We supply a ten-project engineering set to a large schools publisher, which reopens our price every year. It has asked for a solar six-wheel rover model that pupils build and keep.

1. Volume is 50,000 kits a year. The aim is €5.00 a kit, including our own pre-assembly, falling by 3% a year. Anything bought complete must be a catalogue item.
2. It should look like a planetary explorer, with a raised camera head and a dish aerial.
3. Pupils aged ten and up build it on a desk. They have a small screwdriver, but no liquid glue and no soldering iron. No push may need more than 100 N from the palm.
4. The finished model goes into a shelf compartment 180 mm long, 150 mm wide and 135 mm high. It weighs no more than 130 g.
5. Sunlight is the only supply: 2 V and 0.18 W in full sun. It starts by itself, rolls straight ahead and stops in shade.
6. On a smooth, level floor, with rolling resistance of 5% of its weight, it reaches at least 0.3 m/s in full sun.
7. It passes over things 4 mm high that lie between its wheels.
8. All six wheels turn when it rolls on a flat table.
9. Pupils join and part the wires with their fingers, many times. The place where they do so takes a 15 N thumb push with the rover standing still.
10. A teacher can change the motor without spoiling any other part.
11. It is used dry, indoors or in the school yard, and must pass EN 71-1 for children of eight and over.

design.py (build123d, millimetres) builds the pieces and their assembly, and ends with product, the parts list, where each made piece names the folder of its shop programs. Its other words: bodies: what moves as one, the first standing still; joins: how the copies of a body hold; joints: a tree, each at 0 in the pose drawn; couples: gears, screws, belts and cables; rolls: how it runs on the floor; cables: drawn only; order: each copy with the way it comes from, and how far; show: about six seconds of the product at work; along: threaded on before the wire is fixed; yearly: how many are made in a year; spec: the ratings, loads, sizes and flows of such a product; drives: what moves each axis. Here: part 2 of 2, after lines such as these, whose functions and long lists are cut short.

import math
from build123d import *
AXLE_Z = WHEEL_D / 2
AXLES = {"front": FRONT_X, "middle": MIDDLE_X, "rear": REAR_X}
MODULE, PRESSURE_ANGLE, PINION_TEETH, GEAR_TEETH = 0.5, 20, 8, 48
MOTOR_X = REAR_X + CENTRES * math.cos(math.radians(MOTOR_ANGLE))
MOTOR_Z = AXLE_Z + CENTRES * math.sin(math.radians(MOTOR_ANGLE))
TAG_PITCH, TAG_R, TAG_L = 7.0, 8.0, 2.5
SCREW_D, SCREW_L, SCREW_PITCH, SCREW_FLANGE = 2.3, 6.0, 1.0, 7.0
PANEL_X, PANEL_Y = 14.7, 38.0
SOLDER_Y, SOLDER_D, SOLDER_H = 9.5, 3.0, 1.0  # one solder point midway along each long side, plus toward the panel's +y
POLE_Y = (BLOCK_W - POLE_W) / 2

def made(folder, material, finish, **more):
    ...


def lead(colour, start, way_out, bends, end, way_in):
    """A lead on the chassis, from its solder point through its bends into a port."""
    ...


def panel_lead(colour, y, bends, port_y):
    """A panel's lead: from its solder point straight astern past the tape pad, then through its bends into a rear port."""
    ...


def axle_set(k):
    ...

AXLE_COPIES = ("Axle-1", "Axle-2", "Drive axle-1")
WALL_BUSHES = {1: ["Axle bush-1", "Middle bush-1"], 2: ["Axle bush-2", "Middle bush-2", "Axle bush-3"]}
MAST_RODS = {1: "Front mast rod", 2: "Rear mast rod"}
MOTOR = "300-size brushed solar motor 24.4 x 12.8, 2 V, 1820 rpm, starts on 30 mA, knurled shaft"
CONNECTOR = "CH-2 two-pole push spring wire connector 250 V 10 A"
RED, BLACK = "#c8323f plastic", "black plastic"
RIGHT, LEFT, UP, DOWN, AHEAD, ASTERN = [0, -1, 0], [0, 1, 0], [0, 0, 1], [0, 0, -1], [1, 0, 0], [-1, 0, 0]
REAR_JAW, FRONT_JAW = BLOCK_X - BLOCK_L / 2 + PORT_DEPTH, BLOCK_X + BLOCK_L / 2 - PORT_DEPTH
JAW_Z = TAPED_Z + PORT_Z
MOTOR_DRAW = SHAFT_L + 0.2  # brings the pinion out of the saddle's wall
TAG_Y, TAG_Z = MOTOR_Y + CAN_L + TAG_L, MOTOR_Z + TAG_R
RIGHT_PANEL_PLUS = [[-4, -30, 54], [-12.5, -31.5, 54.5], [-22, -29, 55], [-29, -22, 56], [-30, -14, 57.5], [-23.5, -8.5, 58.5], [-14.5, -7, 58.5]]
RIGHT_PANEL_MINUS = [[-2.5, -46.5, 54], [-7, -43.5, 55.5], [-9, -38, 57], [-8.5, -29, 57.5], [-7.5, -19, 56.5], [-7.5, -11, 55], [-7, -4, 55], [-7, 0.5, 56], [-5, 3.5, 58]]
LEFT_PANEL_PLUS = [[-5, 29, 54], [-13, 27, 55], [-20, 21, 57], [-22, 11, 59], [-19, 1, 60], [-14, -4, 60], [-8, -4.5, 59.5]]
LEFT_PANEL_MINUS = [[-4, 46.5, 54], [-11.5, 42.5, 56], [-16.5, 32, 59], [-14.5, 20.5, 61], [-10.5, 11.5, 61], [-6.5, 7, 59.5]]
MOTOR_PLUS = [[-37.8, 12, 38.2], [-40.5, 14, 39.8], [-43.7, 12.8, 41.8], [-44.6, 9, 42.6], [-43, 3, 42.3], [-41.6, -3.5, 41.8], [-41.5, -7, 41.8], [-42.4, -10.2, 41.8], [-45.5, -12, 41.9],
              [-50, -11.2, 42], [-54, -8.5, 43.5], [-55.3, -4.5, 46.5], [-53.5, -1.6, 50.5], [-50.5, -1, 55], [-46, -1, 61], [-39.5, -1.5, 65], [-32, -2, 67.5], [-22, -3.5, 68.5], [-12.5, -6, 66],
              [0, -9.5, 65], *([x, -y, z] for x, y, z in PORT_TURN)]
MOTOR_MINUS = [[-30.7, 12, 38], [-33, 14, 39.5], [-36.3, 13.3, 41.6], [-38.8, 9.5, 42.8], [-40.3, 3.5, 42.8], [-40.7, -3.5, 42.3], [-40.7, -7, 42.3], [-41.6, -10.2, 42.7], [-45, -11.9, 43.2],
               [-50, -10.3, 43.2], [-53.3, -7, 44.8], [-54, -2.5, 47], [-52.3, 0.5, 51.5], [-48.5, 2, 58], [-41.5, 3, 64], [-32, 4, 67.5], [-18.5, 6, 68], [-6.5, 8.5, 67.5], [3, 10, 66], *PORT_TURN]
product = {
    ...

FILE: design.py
    "pieces": {
        "Rear floor": made("rear_floor", "foam", "#23367e plastic"),
        "Front floor": made("front_floor", "foam", "#23367e plastic"),
        "Side wall": made("side_wall", "foam", "#2142bb plastic"),
        "Bulkhead": made("bulkhead", "foam", "#23367e plastic"),
        "Deck rib": made("deck_rib", "foam", "#1d2a9e plastic"),
        "Front plate": made("front_plate", "foam", "#7792e6 plastic"),
        "Rear plate": made("rear_plate", "foam", "#7792e6 plastic"),
        "Deck": made("deck", "foam", "#93b2f0 plastic"),
        "Camera head": made("camera_head", "foam", "#222ba6 plastic"),
        "Dish": made("dish", "foam", "#3440b8 plastic"),
        "Tape pad": made("tape_pad", "foam", "white plastic"),
        "Wheel hub": made("wheel_hub", "ABS", "#e8e4dc paint", inside="black plastic"),  # moulded black; only its face is painted
        "Tyre": made("tyre", "TPE", "black rubber"),
        "Axle": made("axle", "cold-heading steel C10C", "nickel"),
        "Drive axle": made("drive_axle", "cold-heading steel C10C", "nickel"),
        "Axle bush": made("axle_bush", "acetal (POM)", "black plastic"),
        "Middle bush": made("middle_bush", "acetal (POM)", "black plastic"),
        "Axle sleeve": made("axle_sleeve", "LDPE", "black plastic"),
        "Pinion": made("pinion", "acetal (POM)", "white plastic"),
        "Axle gear": made("axle_gear", "acetal (POM)", "white plastic"),
        "Motor saddle": made("motor_saddle", "acetal (POM)", "white plastic"),
        "Mast base": made("mast_base", "HDPE", "#ece68c plastic"),
        "Mast collar": made("mast_collar", "LDPE", "#ece68c plastic"),
        "Mast cap": made("mast_cap", "acetal (POM)", "#ece68c plastic"),
        "Front mast rod": made("front_mast_rod", "cold-heading steel C10C", "nickel"),
        "Rear mast rod": made("rear_mast_rod", "cold-heading steel C10C", "nickel"),
        "Saddle screw": {"bought": "washer-head tapping screw for plastics PWA 2.3 x 6, flange 7", "finish": "nickel", "material": "steel", "grams": 0.4,
                         "threads": [{"male": True, "d": SCREW_D, "pitch": -SCREW_PITCH, "from": [0, 0, 0], "to": [0, 0, -SCREW_L]}]},
        "Motor": {"bought": MOTOR, "finish": "zinc steel", "material": "steel", "grams": 19.5},
        "Motor shaft": {"bought": MOTOR, "finish": "steel", "material": "steel", "grams": 0.5},
        "Solar panel": {"bought": "epoxy solar panel 30 x 25, 2 V 45 mA", "finish": "#17171d plastic", "material": "FR4", "grams": 3.5},
        "Connector": {"bought": CONNECTOR, "finish": "white plastic", "material": "PA6", "grams": 2.0},
        "Connector spring": {"bought": CONNECTOR, "finish": "steel", "material": "spring steel", "grams": 0.4},
    },
    "bodies": {
        "chassis": ["Rear floor-1"],
        "front wheels": axle_set(1),
        "middle wheels": axle_set(2),
        "rear wheels": [*axle_set(3), "Axle gear-1"],
        "rotor": ["Motor shaft-1", "Pinion-1"],
    },
    "joins": [
        *([f"{board}-{n}", other, "press"] for n in (1, 2) for board, other in (
            ("Side wall", "Rear floor-1"), ("Side wall", "Front floor-1"), ("Side wall", "Front plate-1"), ("Side wall", "Rear plate-1"),
            ("Side wall", "Bulkhead-1"), ("Side wall", "Bulkhead-2"), ("Deck rib", "Front floor-1"), ("Deck rib", "Deck-1"), ("Mast base", "Deck-1"))),
        *([bush, f"Side wall-{n}", "press"] for n, bushes in WALL_BUSHES.items() for bush in bushes),
        ["Motor saddle-1", "Side wall-1", "press"],
        *([f"{piece}-{n}", AXLE_COPIES[(n - 1) // 2], "press"] for piece in ("Axle sleeve", "Wheel hub") for n in range(1, 7)),
        *([f"Tyre-{n}", f"Wheel hub-{n}", "press"] for n in range(1, 7)),  # stretched over the ridge
        ["Axle gear-1", "Drive axle-1", "press"],
        ["Pinion-1", "Motor shaft-1", "press"],
        ["Motor-1", "Motor saddle-1", "snap"],
        *([f"Tape pad-{n}", "Deck-1", "glue"] for n in range(1, 7)),
        *([f"Tape pad-{n}", ("Solar panel-1", "Solar panel-2", "Connector-1")[(n - 1) // 2], "glue"] for n in range(1, 7)),
        *([f"{rod}-{n}", other, "press"] for k, rod in MAST_RODS.items() for n in (1, 2) for other in (f"Mast base-{k}", f"Mast collar-{k}")),
        *([f"Mast cap-{k}", f"{rod}-{n}", "snap"] for k, rod in MAST_RODS.items() for n in (1, 2)),
        ["Camera head-1", "Mast cap-1", "press"],
        ["Dish-1", "Mast cap-2", "press"],
    ],
    "joints": [
        *({"name": f"{name} axle", "type": "hinge", "on": "chassis", "moves": f"{name} wheels", "at": [x, 0, AXLE_Z], "axis": LEFT} for name, x in AXLES.items()),
        {"name": "motor shaft", "type": "hinge", "on": "chassis", "moves": "rotor", "at": [MOTOR_X, 0, MOTOR_Z], "axis": LEFT},
    ],
    "couples": [{"follows": "motor shaft", "drive": "rear axle", "ratio": -GEAR_TEETH / PINION_TEETH, "between": ["Pinion-1", "Axle gear-1"]}],
    # The motor gives 0.31 mN m on 55 mA and 0.61 mN m on the panels' full 90 mA; the gears pass 80%.
    "drives": [{"joint": "rear axle", "by": ["Motor-1", "Motor shaft-1"], "rated": 0.0015, "peak": 0.0029, "speed": 1800}],
    "rolls": {"along": AHEAD, "wheels": [["front axle", "Tyre-1", "Tyre-2"], ["middle axle", "Tyre-3", "Tyre-4"], ["rear axle", "Tyre-5", "Tyre-6"]], "driven_by": "rear axle"},
    # Supply: one rail, 2 V and 90 mA in full sun, from the two panels in parallel; the leads are 28 AWG.
    # Plus: both red panel leads, from the inboard solder points, into the rear port of the connector's right pole, and from its front port the motor's red lead.
    # Minus: both black panel leads, from the outboard solder points, into the rear port of the left pole, and from its front port the motor's black lead.
    # The motor is the only load and needs no driver. There is no switch, brake or sensor: shade stops the rover.
    "cables": [
        panel_lead(RED, SOLDER_Y - PANEL_Y, RIGHT_PANEL_PLUS, -POLE_Y - 1),
        panel_lead(BLACK, -SOLDER_Y - PANEL_Y, RIGHT_PANEL_MINUS, POLE_Y - 1),
        panel_lead(RED, PANEL_Y - SOLDER_Y, LEFT_PANEL_PLUS, 1 - POLE_Y),
        panel_lead(BLACK, PANEL_Y + SOLDER_Y, LEFT_PANEL_MINUS, POLE_Y + 1),
        lead(RED, [MOTOR_X - TAG_PITCH / 2, TAG_Y, TAG_Z], LEFT, MOTOR_PLUS, [FRONT_JAW, 1 - POLE_Y, JAW_Z], ASTERN),
        lead(BLACK, [MOTOR_X + TAG_PITCH / 2, TAG_Y, TAG_Z], LEFT, MOTOR_MINUS, [FRONT_JAW, POLE_Y - 1, JAW_Z], ASTERN),
    ],
    "order": [
        # The maker puts the drive, the masts and the wheels together, and packs them so.
        # The gear lies on the saddle's bearing, which stands on the press's anvil, and the axle is pressed in to its shoulder.
        {"group": "motor", "steps": [{"put": ["Motor-1", "Motor shaft-1"]}, {"put": ["Pinion-1"], "from": RIGHT, "travel": 10}]},
        {"group": "drive", "steps": [
            {"put": ["Motor saddle-1"]},
            {"put": ["Axle gear-1"], "from": DOWN, "travel": 30},
            {"put": ["Drive axle-1"], "from": LEFT, "travel": 60},
            {"put": ["@motor"], "path": [[0, MOTOR_DRAW, 0], [0, 0, 40]]}]},
        *({"group": f"mast {k}", "steps": [{"put": [f"Mast base-{k}"]}, {"put": [f"{rod}-1"], "from": UP, "travel": 10}, {"put": [f"{rod}-2"], "from": UP, "travel": 55}]} for k, rod in MAST_RODS.items()),
        # The pupil builds the rest. Bushes, collars and caps are pushed on with their boards flat on the table.
        *({"group": f"wall {n}", "steps": [{"put": [f"Side wall-{n}"]}, {"put": bushes, "from": RIGHT if n % 2 else LEFT, "travel": 10}]} for n, bushes in WALL_BUSHES.items()),
        {"group": "deck", "steps": [{"put": ["Deck-1"]}, *({"put": [f"@mast {k}"], "from": DOWN, "travel": 60} for k in MAST_RODS), {"put": ["Mast collar-1", "Mast collar-2"], "from": UP, "travel": 55},
                                    {"put": ["Mast cap-1", "Mast cap-2"], "from": UP, "travel": 15}]},
        {"put": ["Rear floor-1"]},
        {"put": ["@drive"], "from": UP, "travel": 30},
        {"put": ["@wall 1"], "from": RIGHT, "travel": 30},
        {"put": ["Saddle screw-1", "Saddle screw-2"], "from": DOWN, "travel": 15},
        {"put": ["Front floor-1", "Bulkhead-1", "Bulkhead-2"], "from": LEFT, "travel": 10},
        {"put": ["@wall 2"], "from": LEFT, "travel": 30},
        {"put": ["Deck rib-1", "Deck rib-2"], "from": UP, "travel": 50},
        {"put": ["Axle-1", "Axle-2"], "from": LEFT, "travel": 75},
        {"put": ["Axle sleeve-1", "Axle sleeve-3", "Axle sleeve-5"], "from": RIGHT, "travel": 22},
        {"put": ["Axle sleeve-2", "Axle sleeve-4", "Axle sleeve-6"], "from": LEFT, "travel": 22},
        *(step for n in range(1, 7) for step in (
            {"group": f"wheel {n}", "steps": [{"put": [f"Wheel hub-{n}"]}, {"put": [f"Tyre-{n}"], "from": LEFT if n % 2 else RIGHT, "travel": 16}]},
            {"put": [f"@wheel {n}"], "from": RIGHT if n % 2 else LEFT, "travel": 14})),
        {"put": ["Front plate-1"], "from": AHEAD, "travel": 10},
        {"put": ["Rear plate-1"], "from": ASTERN, "travel": 10},
        {"put": ["@deck"], "from": UP, "travel": 20},
        {"put": [f"Tape pad-{n}" for n in range(1, 7)], "from": UP, "travel": 15},
        {"put": ["Solar panel-1", "Solar panel-2"], "from": UP, "travel": 15},
        {"put": ["Connector-1", "Connector spring-1", "Connector spring-2"], "from": UP, "travel": 15},
        {"put": ["Camera head-1", "Dish-1"], "from": UP, "travel": 15},
    ],
    "show": [{"move": {"rear axle": 180}, "seconds": 1.5}, {"move": {"rear axle": 1260}, "seconds": 4.5, "steady": True}],
    "spec": {"size": [160, 131, 120], "grams": 110, "volts": 2, "watts": 0.18, "loads": [{"on": "Connector-1", "newtons": 15, "way": DOWN}]},
}
